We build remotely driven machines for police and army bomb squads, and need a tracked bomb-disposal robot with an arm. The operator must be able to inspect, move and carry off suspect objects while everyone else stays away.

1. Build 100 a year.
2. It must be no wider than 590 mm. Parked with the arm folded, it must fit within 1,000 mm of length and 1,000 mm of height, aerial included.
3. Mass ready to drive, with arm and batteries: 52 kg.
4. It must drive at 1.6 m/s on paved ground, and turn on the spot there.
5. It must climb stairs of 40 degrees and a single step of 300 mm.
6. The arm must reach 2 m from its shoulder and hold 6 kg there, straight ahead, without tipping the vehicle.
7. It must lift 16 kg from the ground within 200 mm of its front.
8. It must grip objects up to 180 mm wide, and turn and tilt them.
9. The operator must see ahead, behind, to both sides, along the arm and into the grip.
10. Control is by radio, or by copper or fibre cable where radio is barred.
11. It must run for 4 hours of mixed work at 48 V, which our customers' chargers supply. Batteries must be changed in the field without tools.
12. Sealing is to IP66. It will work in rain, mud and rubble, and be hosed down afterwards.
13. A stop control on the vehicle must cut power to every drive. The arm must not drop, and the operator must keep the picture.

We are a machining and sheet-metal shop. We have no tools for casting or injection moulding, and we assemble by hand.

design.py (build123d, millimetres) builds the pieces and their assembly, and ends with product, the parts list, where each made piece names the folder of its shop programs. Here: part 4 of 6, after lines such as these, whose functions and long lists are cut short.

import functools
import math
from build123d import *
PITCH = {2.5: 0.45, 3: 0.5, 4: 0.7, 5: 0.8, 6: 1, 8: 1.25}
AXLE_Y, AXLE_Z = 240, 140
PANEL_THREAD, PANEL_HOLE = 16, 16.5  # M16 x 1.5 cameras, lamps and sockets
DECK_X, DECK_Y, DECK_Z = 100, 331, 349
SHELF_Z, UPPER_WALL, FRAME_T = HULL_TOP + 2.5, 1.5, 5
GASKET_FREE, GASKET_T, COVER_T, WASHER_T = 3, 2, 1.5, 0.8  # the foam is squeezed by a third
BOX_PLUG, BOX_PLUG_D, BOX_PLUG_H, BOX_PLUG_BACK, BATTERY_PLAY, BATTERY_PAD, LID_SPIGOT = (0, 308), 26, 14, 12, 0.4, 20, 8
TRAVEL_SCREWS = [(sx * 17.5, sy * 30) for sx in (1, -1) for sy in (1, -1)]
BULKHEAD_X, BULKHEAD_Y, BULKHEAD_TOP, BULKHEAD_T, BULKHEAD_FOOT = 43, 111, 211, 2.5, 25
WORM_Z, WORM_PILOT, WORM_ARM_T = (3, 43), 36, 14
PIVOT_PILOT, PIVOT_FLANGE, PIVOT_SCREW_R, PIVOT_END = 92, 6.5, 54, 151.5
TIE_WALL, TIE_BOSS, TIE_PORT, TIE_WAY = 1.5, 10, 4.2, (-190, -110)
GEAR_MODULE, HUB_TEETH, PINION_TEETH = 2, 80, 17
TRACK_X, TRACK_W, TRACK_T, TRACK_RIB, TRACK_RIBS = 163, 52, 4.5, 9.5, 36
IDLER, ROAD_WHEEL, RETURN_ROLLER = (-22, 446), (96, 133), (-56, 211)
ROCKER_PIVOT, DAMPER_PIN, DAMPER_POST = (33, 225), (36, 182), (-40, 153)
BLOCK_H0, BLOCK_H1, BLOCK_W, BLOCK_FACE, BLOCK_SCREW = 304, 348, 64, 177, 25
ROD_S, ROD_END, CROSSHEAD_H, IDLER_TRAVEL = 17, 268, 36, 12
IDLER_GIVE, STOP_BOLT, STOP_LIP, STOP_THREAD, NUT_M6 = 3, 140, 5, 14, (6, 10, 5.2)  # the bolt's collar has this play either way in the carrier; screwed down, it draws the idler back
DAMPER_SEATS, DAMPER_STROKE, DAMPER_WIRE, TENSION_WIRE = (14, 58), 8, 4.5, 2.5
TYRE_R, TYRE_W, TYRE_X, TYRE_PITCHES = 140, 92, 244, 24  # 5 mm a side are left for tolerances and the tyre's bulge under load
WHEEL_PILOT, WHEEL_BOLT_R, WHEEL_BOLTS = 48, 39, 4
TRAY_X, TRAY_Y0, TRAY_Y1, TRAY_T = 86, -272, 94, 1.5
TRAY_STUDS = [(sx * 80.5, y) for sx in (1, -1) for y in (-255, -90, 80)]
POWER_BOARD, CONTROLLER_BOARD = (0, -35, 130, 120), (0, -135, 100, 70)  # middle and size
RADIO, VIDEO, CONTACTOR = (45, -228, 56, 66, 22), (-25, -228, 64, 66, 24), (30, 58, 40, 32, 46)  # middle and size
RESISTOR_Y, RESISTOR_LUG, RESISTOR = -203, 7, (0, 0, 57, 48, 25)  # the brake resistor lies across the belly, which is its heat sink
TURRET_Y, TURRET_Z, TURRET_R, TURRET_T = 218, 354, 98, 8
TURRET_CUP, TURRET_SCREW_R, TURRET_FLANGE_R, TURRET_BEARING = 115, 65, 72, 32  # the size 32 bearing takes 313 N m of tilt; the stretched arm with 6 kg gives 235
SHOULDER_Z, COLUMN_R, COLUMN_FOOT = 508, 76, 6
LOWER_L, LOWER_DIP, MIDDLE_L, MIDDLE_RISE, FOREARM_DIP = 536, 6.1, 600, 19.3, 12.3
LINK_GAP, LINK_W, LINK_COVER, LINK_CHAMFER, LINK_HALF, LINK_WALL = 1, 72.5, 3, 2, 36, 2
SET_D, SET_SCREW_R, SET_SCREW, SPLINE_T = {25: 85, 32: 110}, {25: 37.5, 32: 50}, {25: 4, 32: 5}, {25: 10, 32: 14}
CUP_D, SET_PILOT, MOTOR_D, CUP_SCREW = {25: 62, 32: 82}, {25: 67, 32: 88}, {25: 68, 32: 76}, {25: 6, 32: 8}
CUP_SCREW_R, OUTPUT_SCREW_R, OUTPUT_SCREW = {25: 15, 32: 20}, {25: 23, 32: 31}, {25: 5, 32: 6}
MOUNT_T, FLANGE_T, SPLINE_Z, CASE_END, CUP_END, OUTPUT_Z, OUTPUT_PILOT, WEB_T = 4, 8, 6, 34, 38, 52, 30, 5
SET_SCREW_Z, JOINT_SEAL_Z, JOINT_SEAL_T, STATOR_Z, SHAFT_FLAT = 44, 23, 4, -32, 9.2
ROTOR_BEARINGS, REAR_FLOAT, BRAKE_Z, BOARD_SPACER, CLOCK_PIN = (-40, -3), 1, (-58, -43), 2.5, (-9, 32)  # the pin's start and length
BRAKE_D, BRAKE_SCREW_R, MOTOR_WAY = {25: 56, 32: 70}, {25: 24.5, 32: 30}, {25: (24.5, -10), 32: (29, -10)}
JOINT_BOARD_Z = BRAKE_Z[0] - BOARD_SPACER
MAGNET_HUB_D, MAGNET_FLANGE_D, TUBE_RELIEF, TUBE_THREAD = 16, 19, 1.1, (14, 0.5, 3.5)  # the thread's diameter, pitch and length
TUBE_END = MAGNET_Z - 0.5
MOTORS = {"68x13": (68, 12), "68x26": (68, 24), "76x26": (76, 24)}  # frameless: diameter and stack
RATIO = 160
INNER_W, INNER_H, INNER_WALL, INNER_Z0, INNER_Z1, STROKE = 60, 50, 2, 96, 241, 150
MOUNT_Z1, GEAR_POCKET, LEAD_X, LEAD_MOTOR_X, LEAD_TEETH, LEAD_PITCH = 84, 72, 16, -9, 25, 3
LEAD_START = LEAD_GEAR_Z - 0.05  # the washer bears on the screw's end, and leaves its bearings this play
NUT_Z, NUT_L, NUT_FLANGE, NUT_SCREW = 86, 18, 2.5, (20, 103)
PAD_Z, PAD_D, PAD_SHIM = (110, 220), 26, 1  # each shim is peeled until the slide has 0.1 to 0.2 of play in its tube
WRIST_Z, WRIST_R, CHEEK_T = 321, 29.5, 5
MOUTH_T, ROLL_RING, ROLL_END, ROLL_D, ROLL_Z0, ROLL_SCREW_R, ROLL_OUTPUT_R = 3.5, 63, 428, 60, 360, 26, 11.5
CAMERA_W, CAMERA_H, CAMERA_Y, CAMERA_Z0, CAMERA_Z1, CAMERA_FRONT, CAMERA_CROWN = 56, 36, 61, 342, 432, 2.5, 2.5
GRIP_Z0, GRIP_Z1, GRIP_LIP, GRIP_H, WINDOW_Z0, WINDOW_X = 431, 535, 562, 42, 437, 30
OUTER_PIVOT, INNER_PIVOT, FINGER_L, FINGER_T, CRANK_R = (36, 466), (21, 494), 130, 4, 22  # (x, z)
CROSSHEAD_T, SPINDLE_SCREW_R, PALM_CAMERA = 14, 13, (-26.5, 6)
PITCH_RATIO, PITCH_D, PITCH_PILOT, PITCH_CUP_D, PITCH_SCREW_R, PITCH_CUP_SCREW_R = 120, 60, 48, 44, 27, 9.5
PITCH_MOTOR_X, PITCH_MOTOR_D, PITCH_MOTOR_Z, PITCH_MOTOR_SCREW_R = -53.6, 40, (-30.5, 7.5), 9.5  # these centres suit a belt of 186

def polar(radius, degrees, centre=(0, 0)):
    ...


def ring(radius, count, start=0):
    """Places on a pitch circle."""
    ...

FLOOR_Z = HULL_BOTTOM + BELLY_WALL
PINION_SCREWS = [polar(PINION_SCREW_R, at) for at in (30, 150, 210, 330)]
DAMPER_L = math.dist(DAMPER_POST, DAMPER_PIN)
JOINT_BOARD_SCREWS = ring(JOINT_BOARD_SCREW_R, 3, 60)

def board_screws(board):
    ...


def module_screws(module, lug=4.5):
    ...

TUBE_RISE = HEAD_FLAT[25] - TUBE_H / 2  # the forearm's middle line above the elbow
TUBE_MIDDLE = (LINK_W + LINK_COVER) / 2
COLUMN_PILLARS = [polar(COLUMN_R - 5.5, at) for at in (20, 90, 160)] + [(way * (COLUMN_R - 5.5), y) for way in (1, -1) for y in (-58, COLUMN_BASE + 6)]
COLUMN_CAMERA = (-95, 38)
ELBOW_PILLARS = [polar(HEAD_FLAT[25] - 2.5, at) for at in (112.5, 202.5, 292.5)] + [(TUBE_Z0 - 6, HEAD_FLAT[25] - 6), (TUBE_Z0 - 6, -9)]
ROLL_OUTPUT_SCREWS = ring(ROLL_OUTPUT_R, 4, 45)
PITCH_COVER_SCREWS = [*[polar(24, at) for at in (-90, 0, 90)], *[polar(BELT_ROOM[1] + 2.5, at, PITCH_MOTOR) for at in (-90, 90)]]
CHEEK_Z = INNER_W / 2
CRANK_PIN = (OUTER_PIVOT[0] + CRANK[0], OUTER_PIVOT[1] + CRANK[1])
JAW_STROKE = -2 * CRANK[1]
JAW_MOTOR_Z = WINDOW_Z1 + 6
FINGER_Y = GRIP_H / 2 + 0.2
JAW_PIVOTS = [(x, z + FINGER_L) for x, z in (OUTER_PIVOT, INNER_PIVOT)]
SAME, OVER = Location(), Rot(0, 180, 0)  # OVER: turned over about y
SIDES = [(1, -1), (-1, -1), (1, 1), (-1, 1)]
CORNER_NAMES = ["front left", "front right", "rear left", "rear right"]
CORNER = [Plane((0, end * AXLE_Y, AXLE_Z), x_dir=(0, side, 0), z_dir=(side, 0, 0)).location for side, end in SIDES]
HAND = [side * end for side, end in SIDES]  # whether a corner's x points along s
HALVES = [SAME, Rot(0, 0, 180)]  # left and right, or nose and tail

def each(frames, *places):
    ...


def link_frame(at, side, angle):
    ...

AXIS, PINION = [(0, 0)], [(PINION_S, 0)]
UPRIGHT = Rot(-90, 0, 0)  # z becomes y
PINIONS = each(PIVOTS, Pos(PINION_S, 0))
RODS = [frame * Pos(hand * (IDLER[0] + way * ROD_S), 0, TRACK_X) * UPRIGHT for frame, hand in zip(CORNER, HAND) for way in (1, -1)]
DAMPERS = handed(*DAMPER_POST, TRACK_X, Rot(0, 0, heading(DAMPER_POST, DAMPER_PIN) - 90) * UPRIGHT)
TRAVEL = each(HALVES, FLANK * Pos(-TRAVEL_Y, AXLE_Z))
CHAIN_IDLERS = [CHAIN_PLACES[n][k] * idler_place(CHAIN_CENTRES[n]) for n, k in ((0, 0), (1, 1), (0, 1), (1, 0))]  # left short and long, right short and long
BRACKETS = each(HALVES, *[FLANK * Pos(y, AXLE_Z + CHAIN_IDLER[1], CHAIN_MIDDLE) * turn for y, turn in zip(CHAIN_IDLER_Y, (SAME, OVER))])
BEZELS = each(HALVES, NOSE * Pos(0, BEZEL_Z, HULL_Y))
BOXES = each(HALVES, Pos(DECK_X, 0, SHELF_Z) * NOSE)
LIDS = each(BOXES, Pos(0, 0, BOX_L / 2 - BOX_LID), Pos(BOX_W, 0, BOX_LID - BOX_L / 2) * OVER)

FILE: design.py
RESISTOR_PLACE = Pos(0, RESISTOR_Y, FLOOR_Z) * Rot(0, 0, 90)
COVER_Z, TRAY_Z = DECK_Z + GASKET_T + COVER_T, SHELF_Z + TRAY_T
MODULE_SCREWS = [at for module in (RADIO, VIDEO, CONTACTOR) for at in module_screws(module)]
BOARD_SCREWS = board_screws(POWER_BOARD) + board_screws(CONTROLLER_BOARD)

SHOULDER = (TURRET_Y, SHOULDER_Z)
MIDDLE = polar(LOWER_L, 180 + LOWER_DIP, SHOULDER)
ELBOW = polar(MIDDLE_L, MIDDLE_RISE, MIDDLE)
COLUMN, LOWER = link_frame(SHOULDER, 1, 0), link_frame(SHOULDER, -1, 180 + LOWER_DIP)
UPPER, HEAD = link_frame(MIDDLE, 1, MIDDLE_RISE), link_frame(ELBOW, -1, 180 + FOREARM_DIP)
TURRET = Pos(0, TURRET_Y, TURRET_Z - OUTPUT_Z)
JOINT_NAMES, JOINT_SIZES, JOINT_MOTORS = ["turret", "shoulder", "middle", "elbow"], [25, 32, 25, 25], ["68x13", "76x26", "68x26", "68x13"]
HOLDS = [TURRET * Rot(0, 0, 90), COLUMN * OVER * Rot(0, 0, -90), LOWER * Pos(LOWER_L, 0) * OVER, UPPER * Pos(MIDDLE_L, 0) * OVER]  # each cartridge, as its motor's link has it
TURNS = [TURRET, *each([LOWER, UPPER, HEAD], Pos(0, 0, -LINK_GAP))]  # and as the link on its output has it
HOLDS_25, HOLDS_32, TURNS_25, TURNS_32 = [[frame for frame, s in zip(frames, JOINT_SIZES) if s == size] for frames in (HOLDS, TURNS) for size in (25, 32)]
MOTOR_PLACES = {motor: [frame for frame, has in zip(HOLDS, JOINT_MOTORS) if has == motor] for motor in MOTORS}
JOINT_BOARDS = each(HOLDS, Pos(0, 0, JOINT_BOARD_Z) * Rot(180, 0, 0))
FOREARM = HEAD * Plane((0, TUBE_RISE, TUBE_MIDDLE), x_dir=(0, 0, -1), z_dir=(1, 0, 0)).location
WRIST = FOREARM * Plane((0, 0, WRIST_Z), x_dir=(0, 0, 1), z_dir=(1, 0, 0)).location
CHEEKS = [WRIST * turn * Pos(0, 0, CHEEK_Z) for turn in (SAME, Rot(180, 0, 0))]  # the lead's side, and the drive's
JAWS = each([FOREARM], *HALVES)
PADS = [FOREARM * Rot(0, 0, 90 * k) * Pos(0, (INNER_H, INNER_W)[k % 2] / 2, z) * UPRIGHT for k in range(4) for z in PAD_Z]
FLAT = Rot(90, 0, 0)  # (x, y) becomes (x, z), and z points down
COLUMN_EYE = COLUMN * Pos(COLUMN_R, *COLUMN_CAMERA) * Rot(0, 90, 0)
CAMERA_FACE = FOREARM * Pos(0, CAMERA_Y, CAMERA_Z1)


def on_top(places, y):
    """Screws at (x, z) whose heads stand on the plane y."""
    return [Pos(x, y, z) * UPRIGHT for x, z in places]


def top_and_bottom(places, y):
    return on_top(places, y) + [Pos(x, -y, z) * FLAT for x, z in places]


def fingers(pivot):
    return each(JAWS, *[Pos(pivot[0], way * (FINGER_Y + FINGER_T / 2), pivot[1]) * FLAT for way in (1, -1)])


def copies(part, places):
    return [place * part for place in places]


# ======================================================================== Pieces

SHEET, BAR, HARD_BAR, EXTRUDED = "aluminium 5052-H32", "aluminium 6061-T6", "aluminium 7075-T6", "aluminium 6063-T6"
STEEL, TOUGH_STEEL, STAINLESS, ACETAL = "steel C45", "alloy steel 42CrMo4", "stainless steel 303", "acetal (POM)"
BLACK, ANODISED, BLACK_PLASTIC, DARK_STEEL, BRIGHT = "#222326 paint", "#222326 anodised", "#1c1c1e plastic", "blackened steel", "stainless steel"


def made(material, finish, *names, **more):
    return {name: {"folder": name.lower().replace(" ", "_"), "material": material, "finish": finish, **more} for name in names}


def standard(finish, **sizes):
    """Standard parts: each size with the pieces that have it."""
    return {name: {"bought": size.replace("_", " "), "finish": finish} for size, names in sizes.items() for name in names.split(", ")}


def bought(what, finish, *parts, **more):
    """A bought unit; its parts are (name, grams, threads...)."""
    return {name: {"bought": what, "finish": finish, "grams": grams, **({"threads": [t for some in threads for t in some]} if threads else {}), **more} for name, grams, *threads in parts}


def thread(d, z0, z1, places=AXIS, male=False, pitch=None):
    return [{"male": male, "d": d, "pitch": pitch or PITCH[d], "from": [x, y, z0], "to": [x, y, z1]} for x, y in places]


def panel_thread(z1):
    return thread(PANEL_THREAD, 0, z1, male=True, pitch=1.5)


def motor_pieces(motor, torque, stator, rotor):
    """torque: N m without a break; stator and rotor: their grams."""
    return bought(f"frameless brushless motor {motor} 48 V {torque} N m with Hall sensors", "copper", (f"Stator {motor}", stator), (f"Rotor {motor}", rotor))


def output_bearing(what, name, size, gear, race):
    """race: grams of its two rings."""
    cup, output = thread(CUP_SCREW[gear], CUP_END, CUP_END + 12, ring(CUP_SCREW_R[gear], 8)), thread(OUTPUT_SCREW[size], OUTPUT_Z, OUTPUT_Z - 12, ring(OUTPUT_SCREW_R[size], 8, 22.5))
    return bought(what, "steel", (name.format("outer"), race[0]), (name.format("inner"), race[1], cup, output))


def cartridge_pieces(size, gearing, race):
    """gearing and race: grams of their parts."""
    return {
        **made(BAR, "aluminium", f"Motor housing {size}", f"Bearing plate {size}"),
        **made(BAR, ANODISED, f"Gear case {size}"),
        **bought(f"strain wave reducer set size {size} {RATIO}:1", "steel", (f"Circular spline {size}", gearing[0]), (f"Flexspline {size}", gearing[1]), (f"Wave generator {size}", gearing[2])),
        **output_bearing(f"sealed crossed roller output bearing size {size}", f"Output bearing {{}} {size}", size, size, race),
        **bought(f"lip seal {SET_D[size]} x {SET_D[size] + 8} x {JOINT_SEAL_T}", "black rubber", (f"Joint seal {size}", size // 3), material="rubber NBR"),
    }


def brake_pieces(name, size, torque, grams):
    board = thread(2.5, BRAKE_Z[0], BRAKE_Z[0] + 5, JOINT_BOARD_SCREWS)
    return bought(f"spring-applied brake {BRAKE_D[size]} mm 48 V 5 W {torque} N m", DARK_STEEL, (name, grams, board), (f"{name} hub", 15))


PIECES = {
    **made(SHEET, BLACK, "Belly", "Hull side", "Shelf", "Upper side", "Upper nose", "Upper tail", "Top frame", "Deck cover"),
    **made(SHEET, "aluminium", "Bulkhead", "Tray"),
    **made(EXTRUDED, BLACK, "Side box"),
    **made(EXTRUDED, ANODISED, "Outer tube", "Inner tube"),
    **made(BAR, BLACK, "Box lid"),
    **made(BAR, ANODISED, "Bezel", "Nose rail", "Pivot housing", "Pivot drum", "Pinion housing", "Flipper rib", "Roller rail", "Guide block", "Idler carrier", "Rocker", "Wheel disc", "Track sprocket", "Wheel hub", "Rim half",
           "Turret housing", "Column", "Column cover", "Lower link", "Lower cover", "Middle link", "Middle cover", "Elbow head", "Elbow cover",
           "Damper collar", "Fork block", "Belt cover", "Pitch case", "Wrist body", "Wrist flange", "Camera front", "Gripper body", "Gripper cover", "Jaw"),
    **made(EXTRUDED, "aluminium", "Cross tie"),
    **made(BAR, "aluminium", "Tow bar", "Worm spacer", "Chain idler bracket", "Axle spacer", "Drive mount", "Nut plate"),
    **made(BAR, "aluminium", "Cable tube", threads=thread(TUBE_THREAD[0], TUBE_END, TUBE_END + TUBE_THREAD[2] + 1.5, male=True, pitch=TUBE_THREAD[1])),
    **made(BAR, "aluminium", "Magnet hub", threads=thread(TUBE_THREAD[0], TUBE_END + TUBE_THREAD[2], TUBE_END + TUBE_RELIEF, pitch=TUBE_THREAD[1])),
    **made(HARD_BAR, ANODISED, "Axle", "Axle sprocket", "Flipper hub", "Flipper plate", "Tension rod", "Pivot post", "Roller post", "Wheel axle", "Turret plate", "Pitch hub", "Cheek", "Drive cheek", "Outer finger", "Inner finger"),
    **made(STEEL, DARK_STEEL, "Motor sprocket", "Chain idler", "Telescope gear"),
    **made(TOUGH_STEEL, DARK_STEEL, "Rotor shaft", "Pitch shaft"),
    **made(TOUGH_STEEL, "nickel", "Pinion"),
    **made(STAINLESS, BRIGHT, "Sleeve"),
    **made("spring steel", DARK_STEEL, "Tension spring"),
    **made("spring steel", "zinc steel", "Damper spring"),
    **made("phosphor bronze", "bronze", "Crosshead"),
    **made(ACETAL, BLACK_PLASTIC, "Return roller", "Slide pad"),
    **made("PA12", BLACK_PLASTIC, "Cable hood", "Camera box"),
    **made("PC", "#3a3d48 plastic", "Window"),
    **made("foam", "black rubber", "Deck gasket", "Battery pad"),  # closed-cell EPDM
    **made("rubber NR", "black rubber", "Track", "Jaw pad"),
    **made("rubber NBR", "black rubber", "Wiper"),
    **made("FR4", "green plastic", "Power board", "Controller board", "Joint board"),
    # The black screws are zinc-flake coated; the cap screws are class 12.9. Every screw without a lock nut goes in with medium threadlocker, which also seals its thread
    **standard(DARK_STEEL, ISO7380_M3x6="Lid screw, Board screw, Gripper cover screw, Lead gear screw, Pitch motor screw", ISO7380_M3x8="Hood screw", ISO7380_M3x10="Jaw motor screw, Chain anchor screw",
               ISO7380_M3x16="Telescope motor screw", ISO7380_M4x8="Bezel screw, Module screw, Nut plate screw, Fork screw", ISO7380_M4x10="Deck screw, Travel motor screw, Resistor screw",
               ISO7380_M5x8="Bulkhead screw", ISO7380_M5x10="Motor sprocket screw", ISO7380_M5x16="Hub screw", ISO7380_M4x20="Rib screw", ROD_M6x140="Stop bolt", ISO4032_M6="Stop bolt collar, Stop bolt head", ISO4035_M6="Stop nut",
               ISO7380_M6x10="Wheel bolt", ISO7380_M6x20="Plate screw", ISO4762_M3x16="Brake screw, Pitch case screw", ISO4762_M4x30="Turret case screw",
               ISO4762_M5x20="Turret bearing screw, Pivot screw", ISO4762_M5x50="Pinion housing screw", ISO4762_M4x12="Gripper screw", ISO4762_M4x55="Case screw 25",
               ISO7380_M6x16="Chain idler screw", ISO4762_M5x14="Output screw 25", ISO4762_M5x16="Bracket screw", ISO4762_M5x30="Mount screw", ISO4762_M5x55="Case screw 32", ISO4762_M6x12="Cup screw 25",
               ISO4762_M6x14="Output screw 32", ISO4762_M6x16="Column screw", ISO4762_M8x12="Cup screw 32", ISO4762_M8x16="Axle screw",
               ISO10642_M3x8="Column cover screw, Lower cover screw, Middle cover screw, Elbow cover screw, Belt cover screw", ISO10642_M3x10="Wrist flange screw, Roll actuator screw",
               ISO10642_M4x12="Cheek screw, Pitch output screw", ISO4762_M5x10="Pitch cup screw", ISO10642_M5x10="Turret screw", ISO10642_M6x16="Turret plate screw", DIN6799_6="Rod clip, Pitch shaft clip", DIN6799_12="Pinion clip"),
    **standard(BLACK_PLASTIC, NYLON_M4="Deck washer"),
    **standard("brass", **{"INSERT_M2.5x5": "Camera insert"}),
    **standard(BRIGHT, ISO7380_M4x12="Short rail screw", ISO7380_M4x20="Long rail screw", ISO4032_M4="Rail nut", ISO10511_M3="Camera box nut, Cable chain nut", ISO10511_M4="Tray lock nut, Resistor nut",
               ISO10511_M5="Bracket nut", ROD_M5x50="Bracket rod", ISO7089_M5="Bracket washer", CLINCH_M4="Tray nut", CLINCH_M5="Bulkhead nut", STANDOFF_M3x8="Standoff", STUD_M3x8="Cable chain stud", STUD_M3x10="Camera box stud",
               STUD_M4x10="Tray stud", ISO2338_6x26="Damper pin", ISO2338_3x32="Clock pin", ISO2338_4x12="Column dowel, Pitch dowel",
               BEARING_688="Lead bearing outer, Lead bearing inner, Pitch input bearing outer, Pitch input bearing inner", BEARING_6800="Roller bearing outer, Roller bearing inner", BEARING_6804="Rotor bearing outer, Rotor bearing inner",
               BEARING_6900="Wheel bearing outer, Wheel bearing inner", BEARING_6902="Pinion bearing outer, Pinion bearing inner",
               BEARING_626="Chain idler bearing outer, Chain idler bearing inner", BEARING_6004="Tyre bearing outer, Tyre bearing inner",
               **{"ISO4762_M2.5x8": "Joint board screw, Camera front screw"}),

    **bought("wide-angle IP camera 12 V 2 W, M16 nose", BLACK_PLASTIC, ("Driving camera", 28, panel_thread(8))),
    **bought("panel camera 12 V 1 W, M16 body, IP67", BLACK_PLASTIC, ("Camera", 14, panel_thread(-22))),
    **bought("LED lamp 12 V 3 W, M16 nose", "aluminium", ("Lamp", 18, panel_thread(8))),
    **bought("eye bolt DIN 580 M8", DARK_STEEL, ("Tow eye", 55, thread(8, 0, -13, male=True))),
    **bought("latching emergency stop button 22 mm, 1 NC, 60 V 2 A, IP67", "#c8505c plastic", ("Stop button", 32, thread(22, 0, -18, male=True, pitch=1.5))),
    **bought("panel lock nut M16 x 1.5", "nickel", ("Panel nut", 8, thread(PANEL_THREAD, 0, 5, pitch=1.5))),
    **bought("ring nut M22 x 1.5", BLACK_PLASTIC, *[(name, 2, thread(22, 0, 7, pitch=1.5)) for name in ("Stop button nut", "Battery plug nut")]),
    **bought("latching switch 16 mm with cap, 60 V 3 A, IP67", BLACK_PLASTIC, ("Power switch", 14, panel_thread(-26))),
    **bought("keyed charge socket 2-pole 60 V 10 A with cap, IP67", BLACK_PLASTIC, ("Charge socket", 18, panel_thread(-20))),
    **bought("keyed Ethernet socket with cap, IP67", BLACK_PLASTIC, ("Tether socket", 18, panel_thread(-20))),
    **bought("keyed optical fibre socket with cap, IP67", BLACK_PLASTIC, ("Fibre socket", 18, panel_thread(-20))),
    **bought("membrane vent M16 x 1.5", BLACK_PLASTIC, ("Vent", 4, panel_thread(-12))),
    **bought("whip antenna 50 ohm with bulkhead base", BLACK_PLASTIC, ("Antenna", 85, panel_thread(-20))),
    **bought("lithium battery pack 48 V 6 Ah 30 A with protection and thermistor, in a sealed case with a sunk socket, IP67", "blue plastic", ("Battery", 1500)),
    **bought("floating blind-mate battery plug 2-pole 60 V 40 A, touch-proof, M22, IP67", BLACK_PLASTIC, ("Battery plug", 24, thread(22, 0, -BOX_PLUG_BACK, male=True, pitch=1.5))),
    **bought("captive knurled thumb screw M5 x 10", DARK_STEEL, ("Box screw", 6, thread(5, 0, -10, male=True))),
    **bought("cable grommet 19 x 22", "black rubber", ("Tray grommet", 1), material="rubber EPDM"),
    **bought("split cable grommet 2.5 x 6.5", "black rubber", ("Camera grommet", 1), material="rubber EPDM"),
    **bought("cable sleeve 9 x 11 x 28", BLACK_PLASTIC, ("Cable sleeve", 1), material="PA6"),  # it is filled with silicone round its leads, which shuts the arm against the forearm
    **bought("cable sleeve 3.5 x 5 x 24", BLACK_PLASTIC, ("Gripper sleeve", 0.4), material="PA6"),
    **bought("spacer 4.2 x 6 x 2", BRIGHT, ("Deck collar", 0.2)),
    **bought("mesh radio 12 V 8 W", "aluminium", ("Radio", 90)),
    **bought("video encoder with network switch and fibre port, 12 V 8 W", "aluminium", ("Video unit", 100)),
    **bought("contactor 60 V 80 A, coil 12 V 2 W", BLACK_PLASTIC, ("Contactor", 140)),
    **bought("thick-film brake resistor 3.3 ohm 300 W, insulated base", BLACK_PLASTIC, ("Brake resistor", 83)),
    **bought("geared brushless motor 48 V 500 W 10:1, 15 N m at 300 rpm, with brake, encoder and CAN driver with 12 V run input", "aluminium", ("Travel motor", 1000, thread(4, BULKHEAD_X, BULKHEAD_X - 10, TRAVEL_SCREWS)),
             ("Travel motor shaft", 70, thread(5, 64.5, 52))),
    **bought("worm-geared motor, self-locking, 48 V 60 W 300:1 with slip clutch, multi-turn absolute encoder on its output and CAN driver", "aluminium",
             ("Flipper motor", 700, thread(5, WORM_Z[1], WORM_Z[1] - 13, PINION_SCREWS)), ("Flipper motor output", 60)),
    **bought("roller chain ISO 606 05B-1, 70 links", DARK_STEEL, ("Short chain", 101)),
    **bought("roller chain ISO 606 05B-1, 96 links", DARK_STEEL, ("Long chain", 138)),
    **bought("washer 5.3 x 19 x 1.5", BRIGHT, ("Motor washer", 3)),
    **bought("washer DIN 6340 8.4 x 26 x 3", DARK_STEEL, ("Axle washer", 11)),
    **bought("parallel key DIN 6885 A 4 x 4 x 25", "steel", ("Pinion key", 3)),
    **bought("parallel key DIN 6885 A 6 x 6 x 14", "steel", ("Sprocket key", 4)),
    **bought("parallel key DIN 6885 A 6 x 6 x 56", "steel", ("Wheel key", 16)),
    **bought("sealed ball bearing 6904, 20 x 37 x 9", "steel", ("Axle bearing outer", 24), ("Axle bearing inner", 12)),
    **bought("sealed ball bearing 6810, 50 x 65 x 7", "steel", ("Hub bearing outer", 34), ("Hub bearing inner", 18)),
    **bought("lip seal 25 x 42 x 6", "black rubber", ("Axle seal", 8), material="rubber NBR"),
    **bought("lip seal 20 x 28 x 4", "black rubber", ("Pinion seal", 2), material="rubber NBR"),
    **bought("retaining clip for a 50 mm shaft, light series", "steel", ("Hub ring", 5), flexible=True, material="spring steel"),
    **bought("stud roller 22 mm, sealed, M6", "chrome", ("Roller", 19, thread(6, 0, -9, male=True))),
    **bought("plain bush 10 x 12 x 18", "bronze", ("Rocker bush", 4)),
    **bought("plain bush 18 x 20 x 5", "bronze", ("Wrist bush", 2)),
    **bought("oil damper, 81 mm between eyes, 8 mm stroke, for a spring of 19 mm bore", "aluminium", ("Damper", 28), ("Damper rod", 20)),
    **bought("spacer 10.1 x 14 x 4", "aluminium", ("Damper spacer", 0.8)),
    **bought("flanged button screw M6 x 12, anodised", "#76b043 paint", ("Idler cap", 2, thread(6, 0, -12, male=True))),
    **bought("flanged button screw ISO 7380-2 M6 x 12", BRIGHT, *[(name, 5, thread(6, 0, -12, male=True)) for name in ("Wheel cap", "Post cap", "Roller cap")]),
    **bought("flanged button screw ISO 7380-2 M8 x 16", DARK_STEEL, ("Post screw", 10, thread(8, 0, -16, male=True))),
    **bought("endless rubberised aramid cord band 48 x 1", "black rubber", ("Track cord", 80), material="rubber NR"),
    **bought("block-tread tyre 280 x 92 for a 120 mm rim, with foam core", "black rubber", ("Tyre", 1015), material="rubber NR"),

    **motor_pieces("68x13", 0.86, 200, 54),
    **motor_pieces("68x26", 1.54, 360, 102),
    **motor_pieces("76x26", 2.06, 455, 141),
    **cartridge_pieces(25, (215, 65, 140), (230, 170)),
    **cartridge_pieces(32, (480, 130, 280), (400, 320)),
    **output_bearing("sealed crossed roller bearing size 32, tapped for a size 25 flexspline", "Turret bearing {}", TURRET_BEARING, 25, (400, 330)),
    **bought("V-ring face seal 144 x 158 x 5", "black rubber", ("Turret seal", 10), material="rubber NBR"),
    **brake_pieces("Brake", 25, 1.3, 145),  # 208 N m at the joint
    **brake_pieces("Shoulder brake", 32, 2.5, 250),  # 400 N m at the joint
    **bought("bearing preload disc spring 27 x 31 x 0.3, 40 N", DARK_STEEL, ("Preload spring", 0.5), flexible=True, material="spring steel"),
    **bought("spacer 2.7 x 5 x 2.5", BRIGHT, ("Joint board spacer", 0.3)),
    **bought("encoder magnet ring 16 x 21 x 5, NdFeB N45SH, diametrically magnetised", DARK_STEEL, ("Output magnet ring", 5.4)),
    **bought("retaining clip SB 32 for a 32 mm bore, without lugs", "steel", ("Rotor bearing ring", 1.8), flexible=True, material="spring steel"),
    **bought("retaining clip SW 20 for a 20 mm shaft, without lugs", "steel", ("Rotor shaft ring", 1), flexible=True, material="spring steel"),
    **bought("geared motor 28 mm 48 V 40 W 14:1 with encoder and CAN driver, IP66", "steel", ("Telescope motor", 230, thread(3, MOUNT_Z1, MOUNT_Z1 + 6, [(0, 10.5), (0, -10.5)])), ("Telescope motor shaft", 14)),
    **bought("trapezoidal lead screw Tr12 x 3 with bronze nut", "steel", ("Lead screw", 135, thread(3, LEAD_START, LEAD_START + 8)),
             ("Lead nut", 14, thread(16, NUT_FLANGE, NUT_L, male=True, pitch=1.5))),
    **bought("parallel key DIN 6885 A 2 x 2 x 6", "steel", ("Lead gear key", 0.2)),
    **bought("spacer 8 x 10.5 x 2", BRIGHT, ("Lead gear spacer", 0.6)),
    **bought("washer DIN 9021 3.2 x 9 x 0.8", BRIGHT, ("Lead gear washer", 0.4)),
    **bought(f"strain wave reducer set size 17 {PITCH_RATIO}:1, high-torque series", "steel", ("Circular spline 17", 75), ("Flexspline 17", 25), ("Wave generator 17", 50)),
    **bought("flat brushless motor 40 x 38, 48 V 30 W 0.12 N m with brake and multi-turn encoder", "aluminium",
             ("Pitch motor", 180, thread(3, PITCH_MOTOR_Z[1], PITCH_MOTOR_Z[1] - 5, ring(PITCH_MOTOR_SCREW_R, 3))), ("Pitch motor shaft", 3)),
    **bought("potted CAN servo driver 60 V 3 A with brake output and 12 V run input, 28 x 22 x 7", BLACK_PLASTIC, ("Pitch driver", 10)),
    **bought("toothed pulley 2GT, 60 teeth, 8 mm D bore", "aluminium", ("Pitch pulley", 19)),
    **bought("toothed pulley 2GT, 15 teeth, flanged, 4 mm D bore", "aluminium", ("Motor pulley", 3)),
    **bought("toothed belt 2GT 186 x 6", "black rubber", ("Pitch belt", 2), material="rubber CR"),
    **bought("ball bearing MR128, 8 x 12 x 3.5", "steel", ("Pulley bearing outer", 0.7), ("Pulley bearing inner", 0.4)),
    **bought("sealed ball bearing 6806, 30 x 42 x 7", "steel", ("Pitch bearing outer", 16), ("Pitch bearing inner", 9)),
    **bought("lip seal 35 x 42 x 4", "black rubber", ("Pitch seal", 3), material="rubber NBR"),
    **bought("rubber-coated bore cap 42 x 4", "black rubber", ("Pitch motor cap", 6), material="rubber NBR"),
    **bought("split cable grommet 3 x 6.5", "black rubber", ("Wrist grommet", 0.5), material="rubber EPDM"),
    **bought("hollow strain wave actuator size 14, 60 x 64, 48 V 30 W with brake, encoders, CAN driver with 12 V run input and three sealed sockets, IP66", "aluminium",
             ("Roll actuator", 350, thread(3, 0, -7, ring(ROLL_SCREW_R, 4, 45))), ("Roll actuator output", 80, thread(4, 7, -3, ROLL_OUTPUT_SCREWS))),
    **bought("geared motor 32 mm 48 V 50 W with M10 x 1 spindle, encoder and CAN driver, IP66", BLACK_PLASTIC, ("Jaw motor", 240, thread(3, JAW_MOTOR_Z, JAW_MOTOR_Z + 6, ring(SPINDLE_SCREW_R, 2, 90))),
             ("Jaw spindle", 30, thread(10, 0, JAW_STROKE + CROSSHEAD_T + 4, male=True, pitch=1))),
    **bought("cable chain 9 x 18 with end brackets", "#55585e plastic", ("Cable chain", 24), material="PA6"),
    **bought("cable chain 9 x 18 with end brackets", BRIGHT, ("Chain bracket", 6)),
    **bought("hardened stainless dowel pin ISO 8734 6 x 50", BRIGHT, ("Crank pin", 11)),
    **bought("hardened stainless dowel pin ISO 8734 6 x 55", BRIGHT, ("Finger pin", 12)),
    **bought("low-head shoulder screw 6 x 4.4, M4", DARK_STEEL, *[(name, 3, thread(4, 0, -7, male=True)) for name in ("Jaw screw", "Tube screw")]),
    **bought("laminated aluminium shim 10 x 24 x 1.5, peeled in steps of 0.05", "aluminium", ("Pad shim", 1)),
    **bought("self-adhesive membrane vent 19 mm", BLACK_PLASTIC, ("Forearm vent", 0.1)),
    **bought("split cable grommet 3 x 9", "black rubber", ("Forearm grommet", 1), material="rubber EPDM"),
}


# ======================================================================== Bodies, joins and joints

BODIES = {"hull": []}
JOINS, JOINTS, STOPS, LOOPS, COUPLES, SPRINGS, DRIVES = [], [], [], [], [], [], []


def of(piece, k=0, count=1):
    """The k-th set of count copies."""
    return [f"{piece}-{k * count + n + 1}" for n in range(count)]


def one(piece, k=0):
    return f"{piece}-{k + 1}"


def sets(k, count, pieces):
    return [copy for piece in pieces.split(", ") for copy in of(piece, k, count)]


def at(frame, x=0, y=0, z=0):
    return [round(v, 4) for v in (frame * Pos(x, y, z)).position]


def along(frame, x=0, y=0, z=0):
    return [round(v, 6) for v in (frame * Pos(x, y, z)).position - frame.position]


def body(name, *groups):
    BODIES.setdefault(name, []).extend(copy for group in groups for copy in group)


def join(how, firsts, seconds):
    """Joins in pairs; a single second copy takes all the firsts."""
    JOINS.extend([first, seconds[n * len(seconds) // len(firsts)], how] for n, first in enumerate(firsts))


def joint(name, on, moves, where, axis, span=None, kind="hinge", **more):
    JOINTS.append({"name": name, "type": kind, "on": on, "moves": moves, "at": where, "axis": axis, **({"range": span} if span else {}), **more})


def drive(name, by, rated, peak, speed):
    DRIVES.append({"joint": name, "by": by, "rated": rated, "peak": peak, "speed": speed, "brake": True})  # flippers, telescope and jaws have no brake: their worm or screw locks itself


def sealed(firsts, seconds):
    join("glue", firsts, seconds)  # no bond, but a flange sealant that stays soft: the screws carry the load, and the joint can be opened


def locked(screws, threads):
    join("glue", screws, threads)  # medium threadlocker, which a key undoes


ACROSS = [1, 0, 0]
ROCKER_ARM, ROCKER_BASE = math.dist(ROCKER_PIVOT, DAMPER_PIN), math.dist(ROCKER_PIVOT, DAMPER_POST)
ROCKER_OPEN, ROCKER_SHUT = [math.degrees(math.acos((ROCKER_ARM ** 2 + ROCKER_BASE ** 2 - eyes ** 2) / (2 * ROCKER_ARM * ROCKER_BASE))) for eyes in (DAMPER_L, DAMPER_L - DAMPER_STROKE)]
ROCKER_SWING = math.floor(10 * (ROCKER_OPEN - ROCKER_SHUT)) / 10  # degrees, until the damper is shut
WHEEL_SPEED = round(math.degrees(1800 / TYRE_R))
SIDE_NAMES = ["left", "right"]
CHAINS = ["Short chain-1", "Long chain-1", "Long chain-2", "Short chain-2"]

join("weld", of("Hull side", 0, 2), of("Belly"))
join("weld", of("Belly") + sets(0, 2, "Hull side, Upper side") + sets(0, 1, "Upper nose, Upper tail"), of("Shelf"))
join("weld", of("Upper side", 0, 2) + sets(0, 1, "Upper nose, Upper tail"), of("Top frame"))
for wall in of("Upper side", 0, 2):
    join("weld", sets(0, 1, "Upper nose, Upper tail"), [wall])
join("glue", of("Window", 0, 6), of("Bezel", 0, 2))
join("press", of("Standoff", 0, 8) + of("Tray nut", 0, 6), of("Tray"))
join("press", of("Bulkhead nut", 0, 6), of("Bulkhead", 0, 2))
join("press", of("Chain idler bearing outer", 0, 4), of("Chain idler", 0, 4))
join("glue", of("Bracket rod", 0, 4), of("Chain idler bracket", 0, 4))
locked(of("Chain idler screw", 0, 4), of("Chain idler bracket", 0, 4))

join("press", of("Tray stud", 0, len(TRAY_STUDS)), of("Shelf"))  # before the hull is coated, which seals their heads
join("press", of("Tray grommet"), of("Tray"))
join("glue", of("Battery pad", 0, 4), of("Box lid", 0, 4))
sealed(sets(0, 2, "Bulkhead, Bezel, Nose rail") + of("Tow eye"), of("Belly"))
sealed(of("Resistor screw", 0, 2), of("Belly"))
sealed(of("Nose rail", 0, 2), of("Upper nose"))
sealed(of("Box lid", 0, 4), of("Side box", 0, 2))
locked(of("Lid screw", 0, 4), of("Box lid", 0, 4))
sealed(of("Turret housing"), of("Top frame"))

for k, name in enumerate(SIDE_NAMES):
    body(f"{name} motor", sets(k, 1, "Travel motor shaft, Motor sprocket, Motor washer, Motor sprocket screw"))
    locked(of("Motor sprocket screw", k), of("Travel motor shaft", k))
    joint(f"{name} motor", "hull", f"{name} motor", at(TRAVEL[k]), ACROSS)
    drive(f"front {name} wheel", sets(k, 1, "Travel motor, Travel motor shaft"), 35, 60, WHEEL_SPEED)  # 15 N m through 32:13 at 95%
    for n, (length, chain) in enumerate((("short", one("Short chain", k)), ("long", one("Long chain", 1 - k))), 2 * k):
        idler = f"{name} {length} chain idler"
        body(idler, sets(n, 1, "Chain idler, Chain idler bearing outer"))
        joint(idler, "hull", idler, at(CHAIN_IDLERS[n]), ACROSS)
        COUPLES.append({"follows": idler, "drive": f"{name} motor", "between": [one("Chain idler", n), one("Motor sprocket", k)], "belt": chain})

for k, (name, frame, hand, (side, end)) in enumerate(zip(CORNER_NAMES, CORNER, HAND, SIDES)):
    wheel, flipper, pinion, carrier, idler, rocker, road, roller, damper, rod = [f"{name} {what}" for what in (
        "wheel", "flipper", "pinion", "tensioner", "idler", "rocker", "road wheel", "return roller", "damper", "damper rod")]
    spot, outward = lambda place: at(frame, hand * place[0], place[1], TRACK_X), [-end, 0, 0]
    caps = [[one("Idler cap", k), one("Wheel cap", k)], of("Wheel cap", k + 2, 2)]
    body(wheel, sets(k, 1, "Axle, Sprocket key, Wheel key, Axle sprocket, Track sprocket, Wheel hub, Tyre, Sleeve, Axle spacer, Axle bearing inner, Tyre bearing inner"), sets(k, 2, "Axle washer, Axle screw, Rim half"), of("Wheel bolt", k, WHEEL_BOLTS))
    body(pinion, sets(k, 1, "Pinion, Pinion clip, Pinion key, Flipper motor output"), of("Pinion bearing inner", k, 2))
    body(flipper, sets(k, 1, "Flipper hub, Flipper plate, Flipper rib, Roller rail, Guide block, Roller post, Roller cap, Track, Track cord, Damper spring, Stop bolt, Stop bolt collar, Stop bolt head, Stop nut"), of("Hub screw", k, 6), of("Plate screw", k, 5),
         of("Rib screw", k, 4), of("Roller", k, 16), sets(k, 2, "Hub bearing outer, Pivot post, Post screw, Post cap, Roller bearing inner, Tension spring, Damper spacer"))
    body(carrier, of("Idler carrier", k), sets(k, 2, "Tension rod, Rod clip"), of("Wheel bearing outer", 2 * k, 2))
    body(rocker, sets(k, 1, "Rocker, Rocker bush, Damper pin"), of("Wheel bearing outer", 2 * k + 1, 2))
    for n, which in enumerate((idler, road)):
        body(which, of("Wheel axle", 2 * k + n), sets(2 * k + n, 2, "Wheel bearing inner, Wheel disc"), caps[n])
        join("press", of("Wheel bearing outer", 2 * k + n, 2), of(("Idler carrier", "Rocker")[n], k))
        join("press", of("Wheel bearing inner", 2 * k + n, 2), of("Wheel axle", 2 * k + n))
        locked(caps[n], of("Wheel axle", 2 * k + n))
    body(roller, of("Return roller", k), of("Roller bearing outer", k, 2))
    body(damper, sets(k, 1, "Damper, Damper collar"))
    body(rod, of("Damper rod", k))

    join("glue", sets(k, 1, "Stop bolt collar, Stop bolt head"), of("Stop bolt", k))  # high-strength threadlocker
    join("press", sets(k, 1, "Axle bearing inner, Tyre bearing inner"), of("Axle", k))
    join("press", of("Hub bearing inner", k, 2) + sets(k, 1, "Axle bearing outer, Tyre bearing outer, Axle seal"), of("Pivot housing", k))
    for rings, seat in (("Hub bearing outer", "Flipper hub"), ("Pinion bearing outer", "Pinion housing"), ("Pinion bearing inner", "Pinion"),
                        ("Roller bearing outer", "Return roller"), ("Roller bearing inner", "Roller post"), ("Tension rod", "Idler carrier")):
        join("press", of(rings, k, 2), of(seat, k))
    join("press", sets(k, 1, "Rocker bush, Damper pin"), of("Rocker", k))
    join("press", of("Pinion seal", k), of("Pinion housing", k))
    sealed(sets(k, 1, "Pivot drum, Pinion housing"), of("Hull side", k % 2))
    sealed(of("Pivot housing", k), of("Pivot drum", k))
    sealed(of("Pinion housing screw", k, 4), of("Pinion housing", k))
    sealed(of("Pivot screw", k, 6), of("Pivot housing", k))
    sealed(of("Sleeve", k), of("Axle", k))
    locked(of("Axle screw", k, 2), of("Axle", k))
    locked(of("Post cap", k, 2) + of("Roller cap", k), of("Pivot post", k, 2) + of("Roller post", k))
    join("snap", of("Hub ring", k), of("Pivot housing", k))
    join("glue", of("Rim half", k, 2), of("Tyre", k))  # toughened cyanoacrylate: at 0.5 MPa its 185 cm2 hold 550 N m
    join("glue", of("Flipper rib", k), of("Flipper plate", k))
    join("overmould", of("Track", k), of("Track cord", k))

    joint(wheel, "hull", wheel, at(frame), ACROSS)
    joint(flipper, "hull", flipper, at(frame), outward, [-5, 200])
    joint(pinion, "hull", pinion, at(PINIONS[k]), outward)
    joint(carrier, flipper, carrier, spot(IDLER), [0, 0, 1], [-IDLER_GIVE, 0], "slide")
    joint(idler, carrier, idler, spot(IDLER), ACROSS)
    joint(rocker, flipper, rocker, spot(ROCKER_PIVOT), outward, [0, ROCKER_SWING])
    joint(road, rocker, road, spot(ROAD_WHEEL), ACROSS)
    joint(roller, flipper, roller, spot(RETURN_ROLLER), ACROSS)
    joint(damper, flipper, damper, spot(DAMPER_POST), ACROSS)
    joint(rod, damper, rod, at(DAMPERS[k]), along(DAMPERS[k], z=1), [-DAMPER_STROKE, 0], "slide")
    LOOPS.append({"between": [rod, rocker], "at": spot(DAMPER_PIN), "axis": ACROSS})
    STOPS += [{"joint": carrier, "at": -IDLER_GIVE, "between": sets(k, 1, "Idler carrier, Stop bolt")}, {"joint": carrier, "at": 0, "between": [one("Wheel disc", 4 * k), one("Track", k)]}]
    STOPS += [{"joint": rocker, "at": ROCKER_SWING, "between": sets(k, 1, "Damper rod, Damper")}, {"joint": rocker, "at": 0, "between": [one("Wheel disc", 4 * k + 2), one("Track", k)]}]
    SPRINGS += [{"copy": one("Tension spring", n), "from": [flipper, at(RODS[n], z=BLOCK_H1)], "to": [carrier, at(RODS[n], z=IDLER[1] - CROSSHEAD_H)]} for n in (2 * k, 2 * k + 1)]
    SPRINGS.append({"copy": one("Damper spring", k), "from": [damper, at(DAMPERS[k], z=DAMPER_SEATS[0])], "to": [rod, at(DAMPERS[k], z=DAMPER_SEATS[1])]})
    motor, sprockets = f"{SIDE_NAMES[k % 2]} motor", [one("Motor sprocket", k % 2), one("Axle sprocket", k)]
    COUPLES.append({"follows": motor, "drive": wheel, "between": sprockets, "belt": CHAINS[k]} if end < 0 else {"follows": wheel, "drive": motor, "between": sprockets[::-1], "belt": CHAINS[k]})
    COUPLES.append({"follows": pinion, "drive": flipper, "ratio": -HUB_TEETH / PINION_TEETH, "between": [one("Pinion", k), one("Flipper hub", k)]})
    COUPLES.append({"follows": idler, "drive": wheel, "between": [one("Wheel disc", 4 * k), one("Track sprocket", k)], "belt": one("Track", k)})
    drive(flipper, sets(k, 1, "Flipper motor, Flipper motor output"), 90, 120, 13)  # the clutch slips at the peak

LINKS = ["hull", "turret", "lower link", "middle link", "forearm"]
SEATS = ["Turret housing", "Lower link", "Middle link", "Elbow head"]  # of the lip seals
HOLDERS = ["Turret housing", "Column", "Lower link", "Middle link"]  # of the motors
UNFOLDED = {"turret": {"shoulder": 70, "middle": 130, "elbow": 120}, "shoulder": {"middle": 150, "elbow": 150}, "middle": {"elbow": 90}}  # what must be out of the stowed pose first
# Axis, range, rated and peak torque, and speed. Rated is the motor's torque through 160:1 at 75 to 80%; the middle joint's motor gives 190, but its gear bears 140 as a mean.
# The peaks are the gears' limits for starting and stopping.
ARM_AXES = [([0, 0, 1], [-90, 90], 110, 229, 25), ([-1, 0, 0], [0, 180], 245, 484, 12), (ACROSS, [0, 180], 140, 229, 15), ([-1, 0, 0], [0, 210], 110, 229, 20)]


def sized(j, pieces, count=1, first=0):
    """Joint j's copies of pieces that come in two sizes, and that the joints have from the first on."""
    size = JOINT_SIZES[j]
    return [copy for piece in pieces.split(", ") for copy in of(f"{piece} {size}", JOINT_SIZES[first:j].count(size), count)]


def output_ring(j, which):
    return sized(j, f"Output bearing {which}", first=1) if j else of(f"Turret bearing {which}")


def case_screws(j):
    return sized(j, "Case screw", 8, first=1) if j else of("Turret case screw", 0, 8)


def brake(j, part=""):
    return of(f"Shoulder brake{part}") if j == 1 else of(f"Brake{part}", JOINT_SIZES[:j].count(25))


def motor_part(j, piece):
    return of(f"{piece} {JOINT_MOTORS[j]}", JOINT_MOTORS[:j].count(JOINT_MOTORS[j]))


def output_screws(j):
    return of("Turret plate screw", 0, 8) if j == 0 else of("Output screw 32", 0, 8) if j == 1 else of("Output screw 25", j - 2, 8)


for j, (name, (axis, span, rated, peak, speed)) in enumerate(zip(JOINT_NAMES, ARM_AXES)):
    rotor = f"{name} rotor"
    body(LINKS[j], sized(j, "Motor housing, Bearing plate, Circular spline"), output_ring(j, "outer"), motor_part(j, "Stator"), case_screws(j), brake(j), sets(j, 1, "Joint board, Preload spring, Clock pin, Rotor bearing ring"),
         of("Rotor bearing outer", j, 2), sets(j, 3, "Brake screw, Joint board screw, Joint board spacer"))
    body(LINKS[j + 1], sized(j, "Flexspline"), output_ring(j, "inner"), sized(j, "Cup screw", 8), output_screws(j), sets(j, 1, "Cable tube, Magnet hub, Output magnet ring"))
    body(rotor, motor_part(j, "Rotor"), sized(j, "Wave generator"), sets(j, 1, "Rotor shaft, Rotor shaft ring"), brake(j, " hub"), of("Rotor bearing inner", j, 2))
    join("glue", motor_part(j, "Stator"), sized(j, "Motor housing"))
    join("glue", motor_part(j, "Rotor") + sized(j, "Wave generator") + brake(j, " hub"), of("Rotor shaft", j))
    join("glue", of("Output magnet ring", j), of("Magnet hub", j))
    locked(of("Magnet hub", j), of("Cable tube", j))
    join("snap", sets(j, 1, "Rotor bearing ring, Rotor shaft ring"), sized(j, "Bearing plate") + of("Rotor shaft", j))
    join("press", of("Rotor bearing inner", j, 2), of("Rotor shaft", j))
    join("press", of("Rotor bearing outer", 2 * j + 1) + of("Clock pin", j), sized(j, "Bearing plate"))
    join("glue", of("Cable tube", j), output_ring(j, "inner"))
    sealed(sized(j, "Bearing plate"), of(HOLDERS[j]))
    if j:  # the turret's housing is its own gear case
        case, seal = sized(j, "Gear case", first=1), sized(j, "Joint seal", first=1)
        body(LINKS[j], case)
        body(LINKS[j + 1], seal)
        join("press", seal, of(SEATS[j]))
        sealed(sized(j, "Bearing plate") + case, sized(j, "Circular spline"))
        sealed(case, output_ring(j, "outer"))
    joint(name, LINKS[j], LINKS[j + 1], at(HOLDS[j]), axis, span, **({"after": UNFOLDED[name]} if name in UNFOLDED else {}))
    joint(rotor, LINKS[j], rotor, at(HOLDS[j]), axis)
    COUPLES.append({"follows": rotor, "drive": name, "ratio": -RATIO, "between": sized(j, "Wave generator, Flexspline"), "unit": True})
    drive(name, motor_part(j, "Stator") + motor_part(j, "Rotor"), rated, peak, speed)

FORWARD, UPWARD, SIDEWAYS = along(FOREARM, z=1), along(FOREARM, y=1), along(FOREARM, x=1)
body("turret", sets(0, 1, "Turret plate, Cable hood, Column, Column cover"), sets(0, 2, "Hood screw, Column dowel"), of("Column screw", 0, 4), of("Column cover screw", 0, len(COLUMN_PILLARS)), ["Camera-3", "Panel nut-9"])
body("lower link", sets(0, 1, "Lower link, Lower cover"), of("Lower cover screw", 0, 12))
body("middle link", sets(0, 1, "Middle link, Middle cover"), of("Middle cover screw", 0, 12))
body("forearm", sets(0, 1, "Elbow head, Elbow cover, Drive mount, Outer tube, Telescope motor, Camera box, Camera front, Camera grommet, Forearm grommet, Forearm vent, Cable sleeve"),
     sets(0, 1, "Cable chain, Chain bracket, Cable chain stud, Cable chain nut, Chain anchor screw"),
     of("Elbow cover screw", 0, len(ELBOW_PILLARS)), ["Camera-4", "Panel nut-10"],
     sets(0, 4, "Mount screw, Tube screw, Camera front screw, Camera insert, Camera box stud, Camera box nut"), sets(0, 2, "Telescope motor screw, Lead bearing outer"))
body("telescope motor", ["Telescope motor shaft-1", "Telescope gear-1"])
body("lead screw", ["Lead screw-1", "Telescope gear-2"], sets(0, 1, "Lead gear spacer, Lead gear key, Lead gear washer, Lead gear screw"), of("Lead bearing inner", 0, 2))
body("inner tube", sets(0, 1, "Lead nut, Nut plate, Inner tube, Wiper, Fork block, Wrist grommet, Pitch driver, Pitch motor, Pitch motor cap, Pitch belt, Belt cover, Circular spline 17, Pitch case, Pitch seal"),
     sets(0, 1, "Pitch input bearing outer, Pulley bearing outer, Pitch bearing outer"), of("Nut plate screw", 0, 2), of("Pitch motor screw", 0, 3), of("Belt cover screw", 0, len(PITCH_COVER_SCREWS)),
     sets(0, 8, "Slide pad, Pad shim, Fork screw, Pitch case screw"))
body("pitch motor", sets(0, 1, "Pitch motor shaft, Motor pulley"))
body("pitch input", sets(0, 1, "Pitch shaft, Pitch shaft clip, Pitch pulley, Wave generator 17, Pitch input bearing inner, Pulley bearing inner"))
body("wrist", sets(0, 1, "Flexspline 17, Pitch hub, Pitch bearing inner, Cheek, Drive cheek, Wrist bush, Wrist body, Wrist flange, Roll actuator"), of("Pitch cup screw", 0, 6), of("Cheek screw", 0, 8),
     sets(0, 3, "Pitch output screw, Pitch dowel"), sets(0, 4, "Wrist flange screw, Roll actuator screw"))
body("gripper", sets(0, 1, "Roll actuator output, Gripper body, Jaw motor"), sets(0, 4, "Gripper screw, Finger pin, Gripper cover screw"), sets(0, 2, "Jaw motor screw, Gripper cover"),
     of("Gripper sleeve", 0, 3), ["Camera-5"])
body("jaw spindle", of("Jaw spindle"))
body("crosshead", of("Crosshead"))
join("glue", of("Telescope gear"), of("Telescope motor shaft"))
join("press", of("Camera box stud", 0, 4) + of("Cable chain stud"), of("Outer tube"))
join("press", of("Camera insert", 0, 4), of("Camera box"))  # they are set with heat
join("glue", of("Gripper sleeve", 0, 3), of("Gripper body"))
locked(of("Lead gear screw"), of("Lead screw"))
sealed(sets(0, 1, "Turret bearing inner, Column, Cable hood"), of("Turret plate"))
sealed(of("Turret bearing outer"), of("Turret housing"))
join("press", of("Turret seal"), of("Turret housing"))
join("press", of("Column dowel", 0, 2), of("Turret plate"))
sealed(sets(0, 1, "Cable hood, Column cover"), of("Column"))
sealed(sets(0, 1, "Lower cover, Middle cover, Elbow cover"), sets(0, 1, "Lower link, Middle link, Elbow head"))
sealed(of("Drive mount"), of("Elbow head"))
sealed(sets(0, 1, "Outer tube, Fork block"), sets(0, 1, "Drive mount, Inner tube"))
join("glue", sets(0, 1, "Wiper, Forearm vent"), sets(0, 1, "Inner tube, Outer tube"))
join("press", sets(0, 1, "Forearm grommet, Wrist grommet"), sets(0, 1, "Outer tube, Fork block"))
join("press", sets(0, 1, "Pitch input bearing outer, Pitch motor cap"), of("Fork block"))
join("press", sets(0, 1, "Pitch bearing outer, Pitch seal"), of("Pitch case"))
join("press", of("Pitch bearing inner") + of("Pitch dowel", 0, 3), of("Pitch hub"))
join("press", sets(0, 1, "Pulley bearing outer, Pitch input bearing inner"), sets(0, 1, "Belt cover, Pitch shaft"))
join("glue", sets(0, 1, "Pitch driver, Motor pulley"), sets(0, 1, "Fork block, Pitch motor shaft"))
sealed(sets(0, 1, "Belt cover, Circular spline 17"), of("Fork block"))
sealed(of("Pitch case"), of("Circular spline 17"))
join("press", of("Lead bearing outer", 0, 2), of("Drive mount"))
join("glue", of("Cable sleeve"), of("Drive mount"))
join("press", of("Camera grommet"), of("Camera box"))
join("press", of("Lead bearing inner", 0, 2), of("Lead screw"))
join("press", of("Wrist bush"), of("Cheek"))
join("press", of("Finger pin", 0, 4), of("Gripper body"))
joint("telescope", "forearm", "inner tube", at(FOREARM), FORWARD, [0, STROKE], "slide")
joint("lead screw", "forearm", "lead screw", at(FOREARM, LEAD_X), FORWARD)
joint("telescope motor", "forearm", "telescope motor", at(FOREARM, LEAD_MOTOR_X), FORWARD)
joint("wrist pitch", "inner tube", "wrist", at(WRIST), SIDEWAYS, [-90, 90], after={"elbow": 45, "telescope": STROKE})
joint("pitch input", "inner tube", "pitch input", at(WRIST), SIDEWAYS)
joint("pitch motor", "inner tube", "pitch motor", at(WRIST, PITCH_MOTOR_X), SIDEWAYS)
joint("wrist roll", "wrist", "gripper", at(FOREARM, z=GRIP_Z0), FORWARD, [-180, 180], after={"elbow": 45})
joint("jaws", "gripper", "crosshead", at(FOREARM, z=CRANK_PIN[1]), FORWARD, [0, round(JAW_STROKE, 2)], "slide", after={"elbow": 45})
joint("jaw spindle", "gripper", "jaw spindle", at(FOREARM, z=JAW_MOTOR_Z), FORWARD)
STOPS += [{"joint": "telescope", "at": 0, "between": ["Wrist flange-1", "Outer tube-1"]}, {"joint": "telescope", "at": STROKE, "between": ["Lead nut-1", "Lead screw-1"]},
          {"joint": "jaws", "at": 0, "between": of("Jaw pad", 0, 2)}, {"joint": "jaws", "at": round(JAW_STROKE, 2), "between": ["Crosshead-1", "Gripper body-1"]}]
COUPLES += [{"follows": "lead screw", "drive": "telescope", "ratio": -360 / LEAD_PITCH, "between": ["Lead screw-1", "Lead nut-1"], "unit": True},
            {"follows": "telescope motor", "drive": "lead screw", "ratio": -1, "between": of("Telescope gear", 0, 2)},
            {"follows": "pitch input", "drive": "wrist pitch", "ratio": -PITCH_RATIO, "between": ["Wave generator 17-1", "Flexspline 17-1"], "unit": True},
            {"follows": "pitch motor", "drive": "pitch input", "between": ["Motor pulley-1", "Pitch pulley-1"], "belt": "Pitch belt-1"},
            {"follows": "jaw spindle", "drive": "jaws", "ratio": -360, "between": ["Jaw spindle-1", "Crosshead-1"]}]
drive("telescope", sets(0, 1, "Telescope motor, Telescope motor shaft"), 300, 600, 30)
drive("wrist pitch", sets(0, 1, "Pitch motor, Pitch motor shaft"), 40, 70, 30)  # 0.12 N m through 4:1 and 120:1 at 70%; the peak is the gear's limit
drive("wrist roll", sets(0, 1, "Roll actuator, Roll actuator output"), 11, 28, 50)
drive("jaws", sets(0, 1, "Jaw motor, Jaw spindle"), 2400, 3200, 2)

for k, (name, frame) in enumerate(zip(SIDE_NAMES, JAWS)):
    crank, jaw, spot = f"{name} outer fingers", f"{name} jaw", lambda place: at(frame, place[0], 0, place[1])
    body(crank, of("Outer finger", k, 2), of("Crank pin", k))
    body(jaw, sets(k, 1, "Jaw, Jaw pad"), of("Jaw screw", k, 4))
    join("press", of("Outer finger", k, 2), of("Crank pin", k))
    join("glue", of("Jaw pad", k), of("Jaw", k))
    locked(of("Jaw screw", k, 4), of("Jaw", k))
    joint(crank, "gripper", crank, spot(OUTER_PIVOT), UPWARD)
    joint(jaw, crank, jaw, spot(JAW_PIVOTS[0]), UPWARD)
    LOOPS.append({"between": ["crosshead", crank], "type": "slot", "at": spot(CRANK_PIN), "axis": UPWARD, "along": SIDEWAYS})
    for n in range(2):
        finger = f"{name} inner finger {n + 1}"
        body(finger, of("Inner finger", 2 * k + n))
        joint(finger, "gripper", finger, spot(INNER_PIVOT), UPWARD)
        LOOPS.append({"between": [finger, jaw], "at": spot(JAW_PIVOTS[1]), "axis": UPWARD})


# ======================================================================== Order of assembly

def put(what, frame=SAME, x=0, y=0, z=0):
    """The copies come straight from (x, y, z) away, in the frame."""
    travel = math.hypot(x, y, z)
    return {"put": what, "from": along(frame, x / travel, y / travel, z / travel), "travel": travel}


def lead(what, frame, *moves):
    """The copies come by several moves, given from their place outward."""
    return {"put": what, "path": [along(frame, *move) for move in moves]}


def inside(what, frame, x, y, z, to):
    """Into the hull by its hatch: clear of their place by (x, y, z) in the frame, then by the hull's move to, then up."""
    return {"put": what, "path": [along(frame, x, y, z), list(to), [0, 0, 300]]}


def wound(what):  # a chain is led round its sprockets and shut with its link, and a belt over its pulleys; a track is slipped on while the stop bolt holds the idler drawn back
    return {"put": what, "in_place": "wound"}


def group(name, first, *steps):
    return {"group": name, "steps": [{"put": first}, *steps]}


def rings(bearing, n):
    return sets(n, 1, f"{bearing} outer, {bearing} inner")


def hull_steps():
    yield {"put": of("Belly")}
    for k, half in enumerate(HALVES):
        yield put(of("Hull side", k), half, x=30)
    yield group("studded shelf", of("Shelf"), put(of("Tray stud", 0, len(TRAY_STUDS)), z=-15))
    for sheets in (["@studded shelf"], of("Upper side", 0, 2), sets(0, 1, "Upper nose, Upper tail"), of("Top frame")):
        yield put(sheets, z=110)
    for k, (frame, half, box) in enumerate(zip(BEZELS, HALVES, BOXES)):
        back = along(frame, z=-150 - 100 * k)
        yield group(f"bezel {k + 1}", of("Bezel", k), put(of("Window", k, 3), frame, z=15), put(of("Driving camera", k) + of("Lamp", k, 2), frame, z=-15))
        yield put([f"@bezel {k + 1}"], frame, z=50)
        yield inside(of("Bezel screw", k, 4), frame, 0, 0, -50, back)
        yield put(of("Battery plug", k), half, x=25)
        yield inside(of("Battery plug nut", k), half, -25, 0, 0, (0, 0, 10))
        yield group(f"side box {k + 1}", of("Side box", k), put(of("Battery", k), box, z=220),
                    *[step for n in (2 * k, 2 * k + 1) for step in (group(f"lid {n + 1}", of("Box lid", n), put(of("Battery pad", n), LIDS[n], z=-25)), put([f"@lid {n + 1}"], LIDS[n], z=30))],
                    put(of("Lid screw", k, 2), z=15))
        yield put([f"@side box {k + 1}"], half, x=90)
        yield put(of("Box screw", k, 2), z=-20)
    yield put(of("Nose rail", 0, 2), y=-30)
    yield put(of("Short rail screw", 0, 2) + of("Long rail screw", 0, 4), y=-30)
    yield inside(of("Rail nut", 0, 6), SAME, 0, 30, 0, (0, 80, 0))
    yield inside(of("Tow bar"), SAME, 0, 60, 0, (0, 60, 0))
    yield put(of("Tow eye"), y=-30)
    yield put(sets(0, 1, "Tether socket, Fibre socket, Vent"), y=40)
    yield inside(of("Panel nut", 0, 5)[2:], SAME, 0, -30, 0, (0, -250, 0))
    yield put(sets(0, 1, "Stop button, Antenna"), z=50)
    yield inside(of("Stop button nut"), SAME, 0, 0, -40, (40, 100, 0))
    yield inside(of("Panel nut", 5), SAME, 0, 0, -20, (-20, -260, 0))
    for k, end in ((1, 1), (0, -1)):
        yield lead(of("Cross tie", k), SAME, (0, sum(TIE_WAY) / 2 - end * (AXLE_Y + (PIVOT_SCREW_R - TIE_BOSS / 2) / 2), 0), (0, 0, 300))
    yield put(of("Resistor screw", 0, 2), z=-20)
    yield put(of("Brake resistor"), z=300)
    yield put(of("Resistor nut", 0, 2), z=300)


def worm_steps(k):
    """The pinion's housing centres the worm box, and their screws go in from outside."""
    name, frame = CORNER_NAMES[k], CORNER[k]
    yield group(f"{name} worm unit", sets(k, 1, "Flipper motor, Flipper motor output"), put(of("Worm spacer", k), frame, z=10))
    yield inside([f"@{name} worm unit"], frame, 0, 0, -3, (0, -100 * SIDES[k][1], 0))
    yield group(f"{name} pinion unit", of("Pinion housing", k), put(rings("Pinion bearing", 2 * k), frame, z=-15), put(rings("Pinion bearing", 2 * k + 1), frame, z=20), put(of("Pinion seal", k), frame, z=15),
                put(of("Pinion", k), frame, z=110), put(of("Pinion clip", k), PINIONS[k], x=-40), put(of("Pinion key", k), PINIONS[k], y=30))
    yield put([f"@{name} pinion unit"], frame, z=130)
    yield put(of("Pinion housing screw", k, 4), frame, z=100)


def chain_idler_steps(n):
    frame = BRACKETS[n]
    yield group(f"chain tensioner {n + 1}", of("Chain idler bracket", n), put(of("Bracket rod", n), z=15),
                group(f"chain idler {n + 1}", of("Chain idler", n), put(rings("Chain idler bearing", n), frame, z=15)), put([f"@chain idler {n + 1}"], frame, z=15), put(of("Chain idler screw", n), frame, z=25))
    yield lead([f"@chain tensioner {n + 1}"], HALVES[n // 2], (0, 0, -24), (40, 0, 0))


def drive_steps(k):
    frame = TRAVEL[k]
    yield group(f"{SIDE_NAMES[k]} drive", of("Bulkhead", k), put(of("Bulkhead nut", k, 3), z=15), put(sets(k, 1, "Travel motor, Travel motor shaft"), frame, z=-50), put(of("Travel motor screw", k, 4), frame, z=25),
                put(of("Motor sprocket", k), frame, z=25), put(of("Motor washer", k), frame, z=10), put(of("Motor sprocket screw", k), frame, z=15),
                *chain_idler_steps(2 * k), *chain_idler_steps(2 * k + 1), put(of("Bracket nut", k, 2), z=25), put(of("Bracket washer", k, 4), frame, z=-10), put(of("Bracket screw", k, 4), frame, z=-25))
    yield lead([f"@{SIDE_NAMES[k]} drive"], SAME, (0, 0, 112), (0, -15, 0), (0, 0, 200))
    yield put(of("Bulkhead screw", k, 3), z=-20)
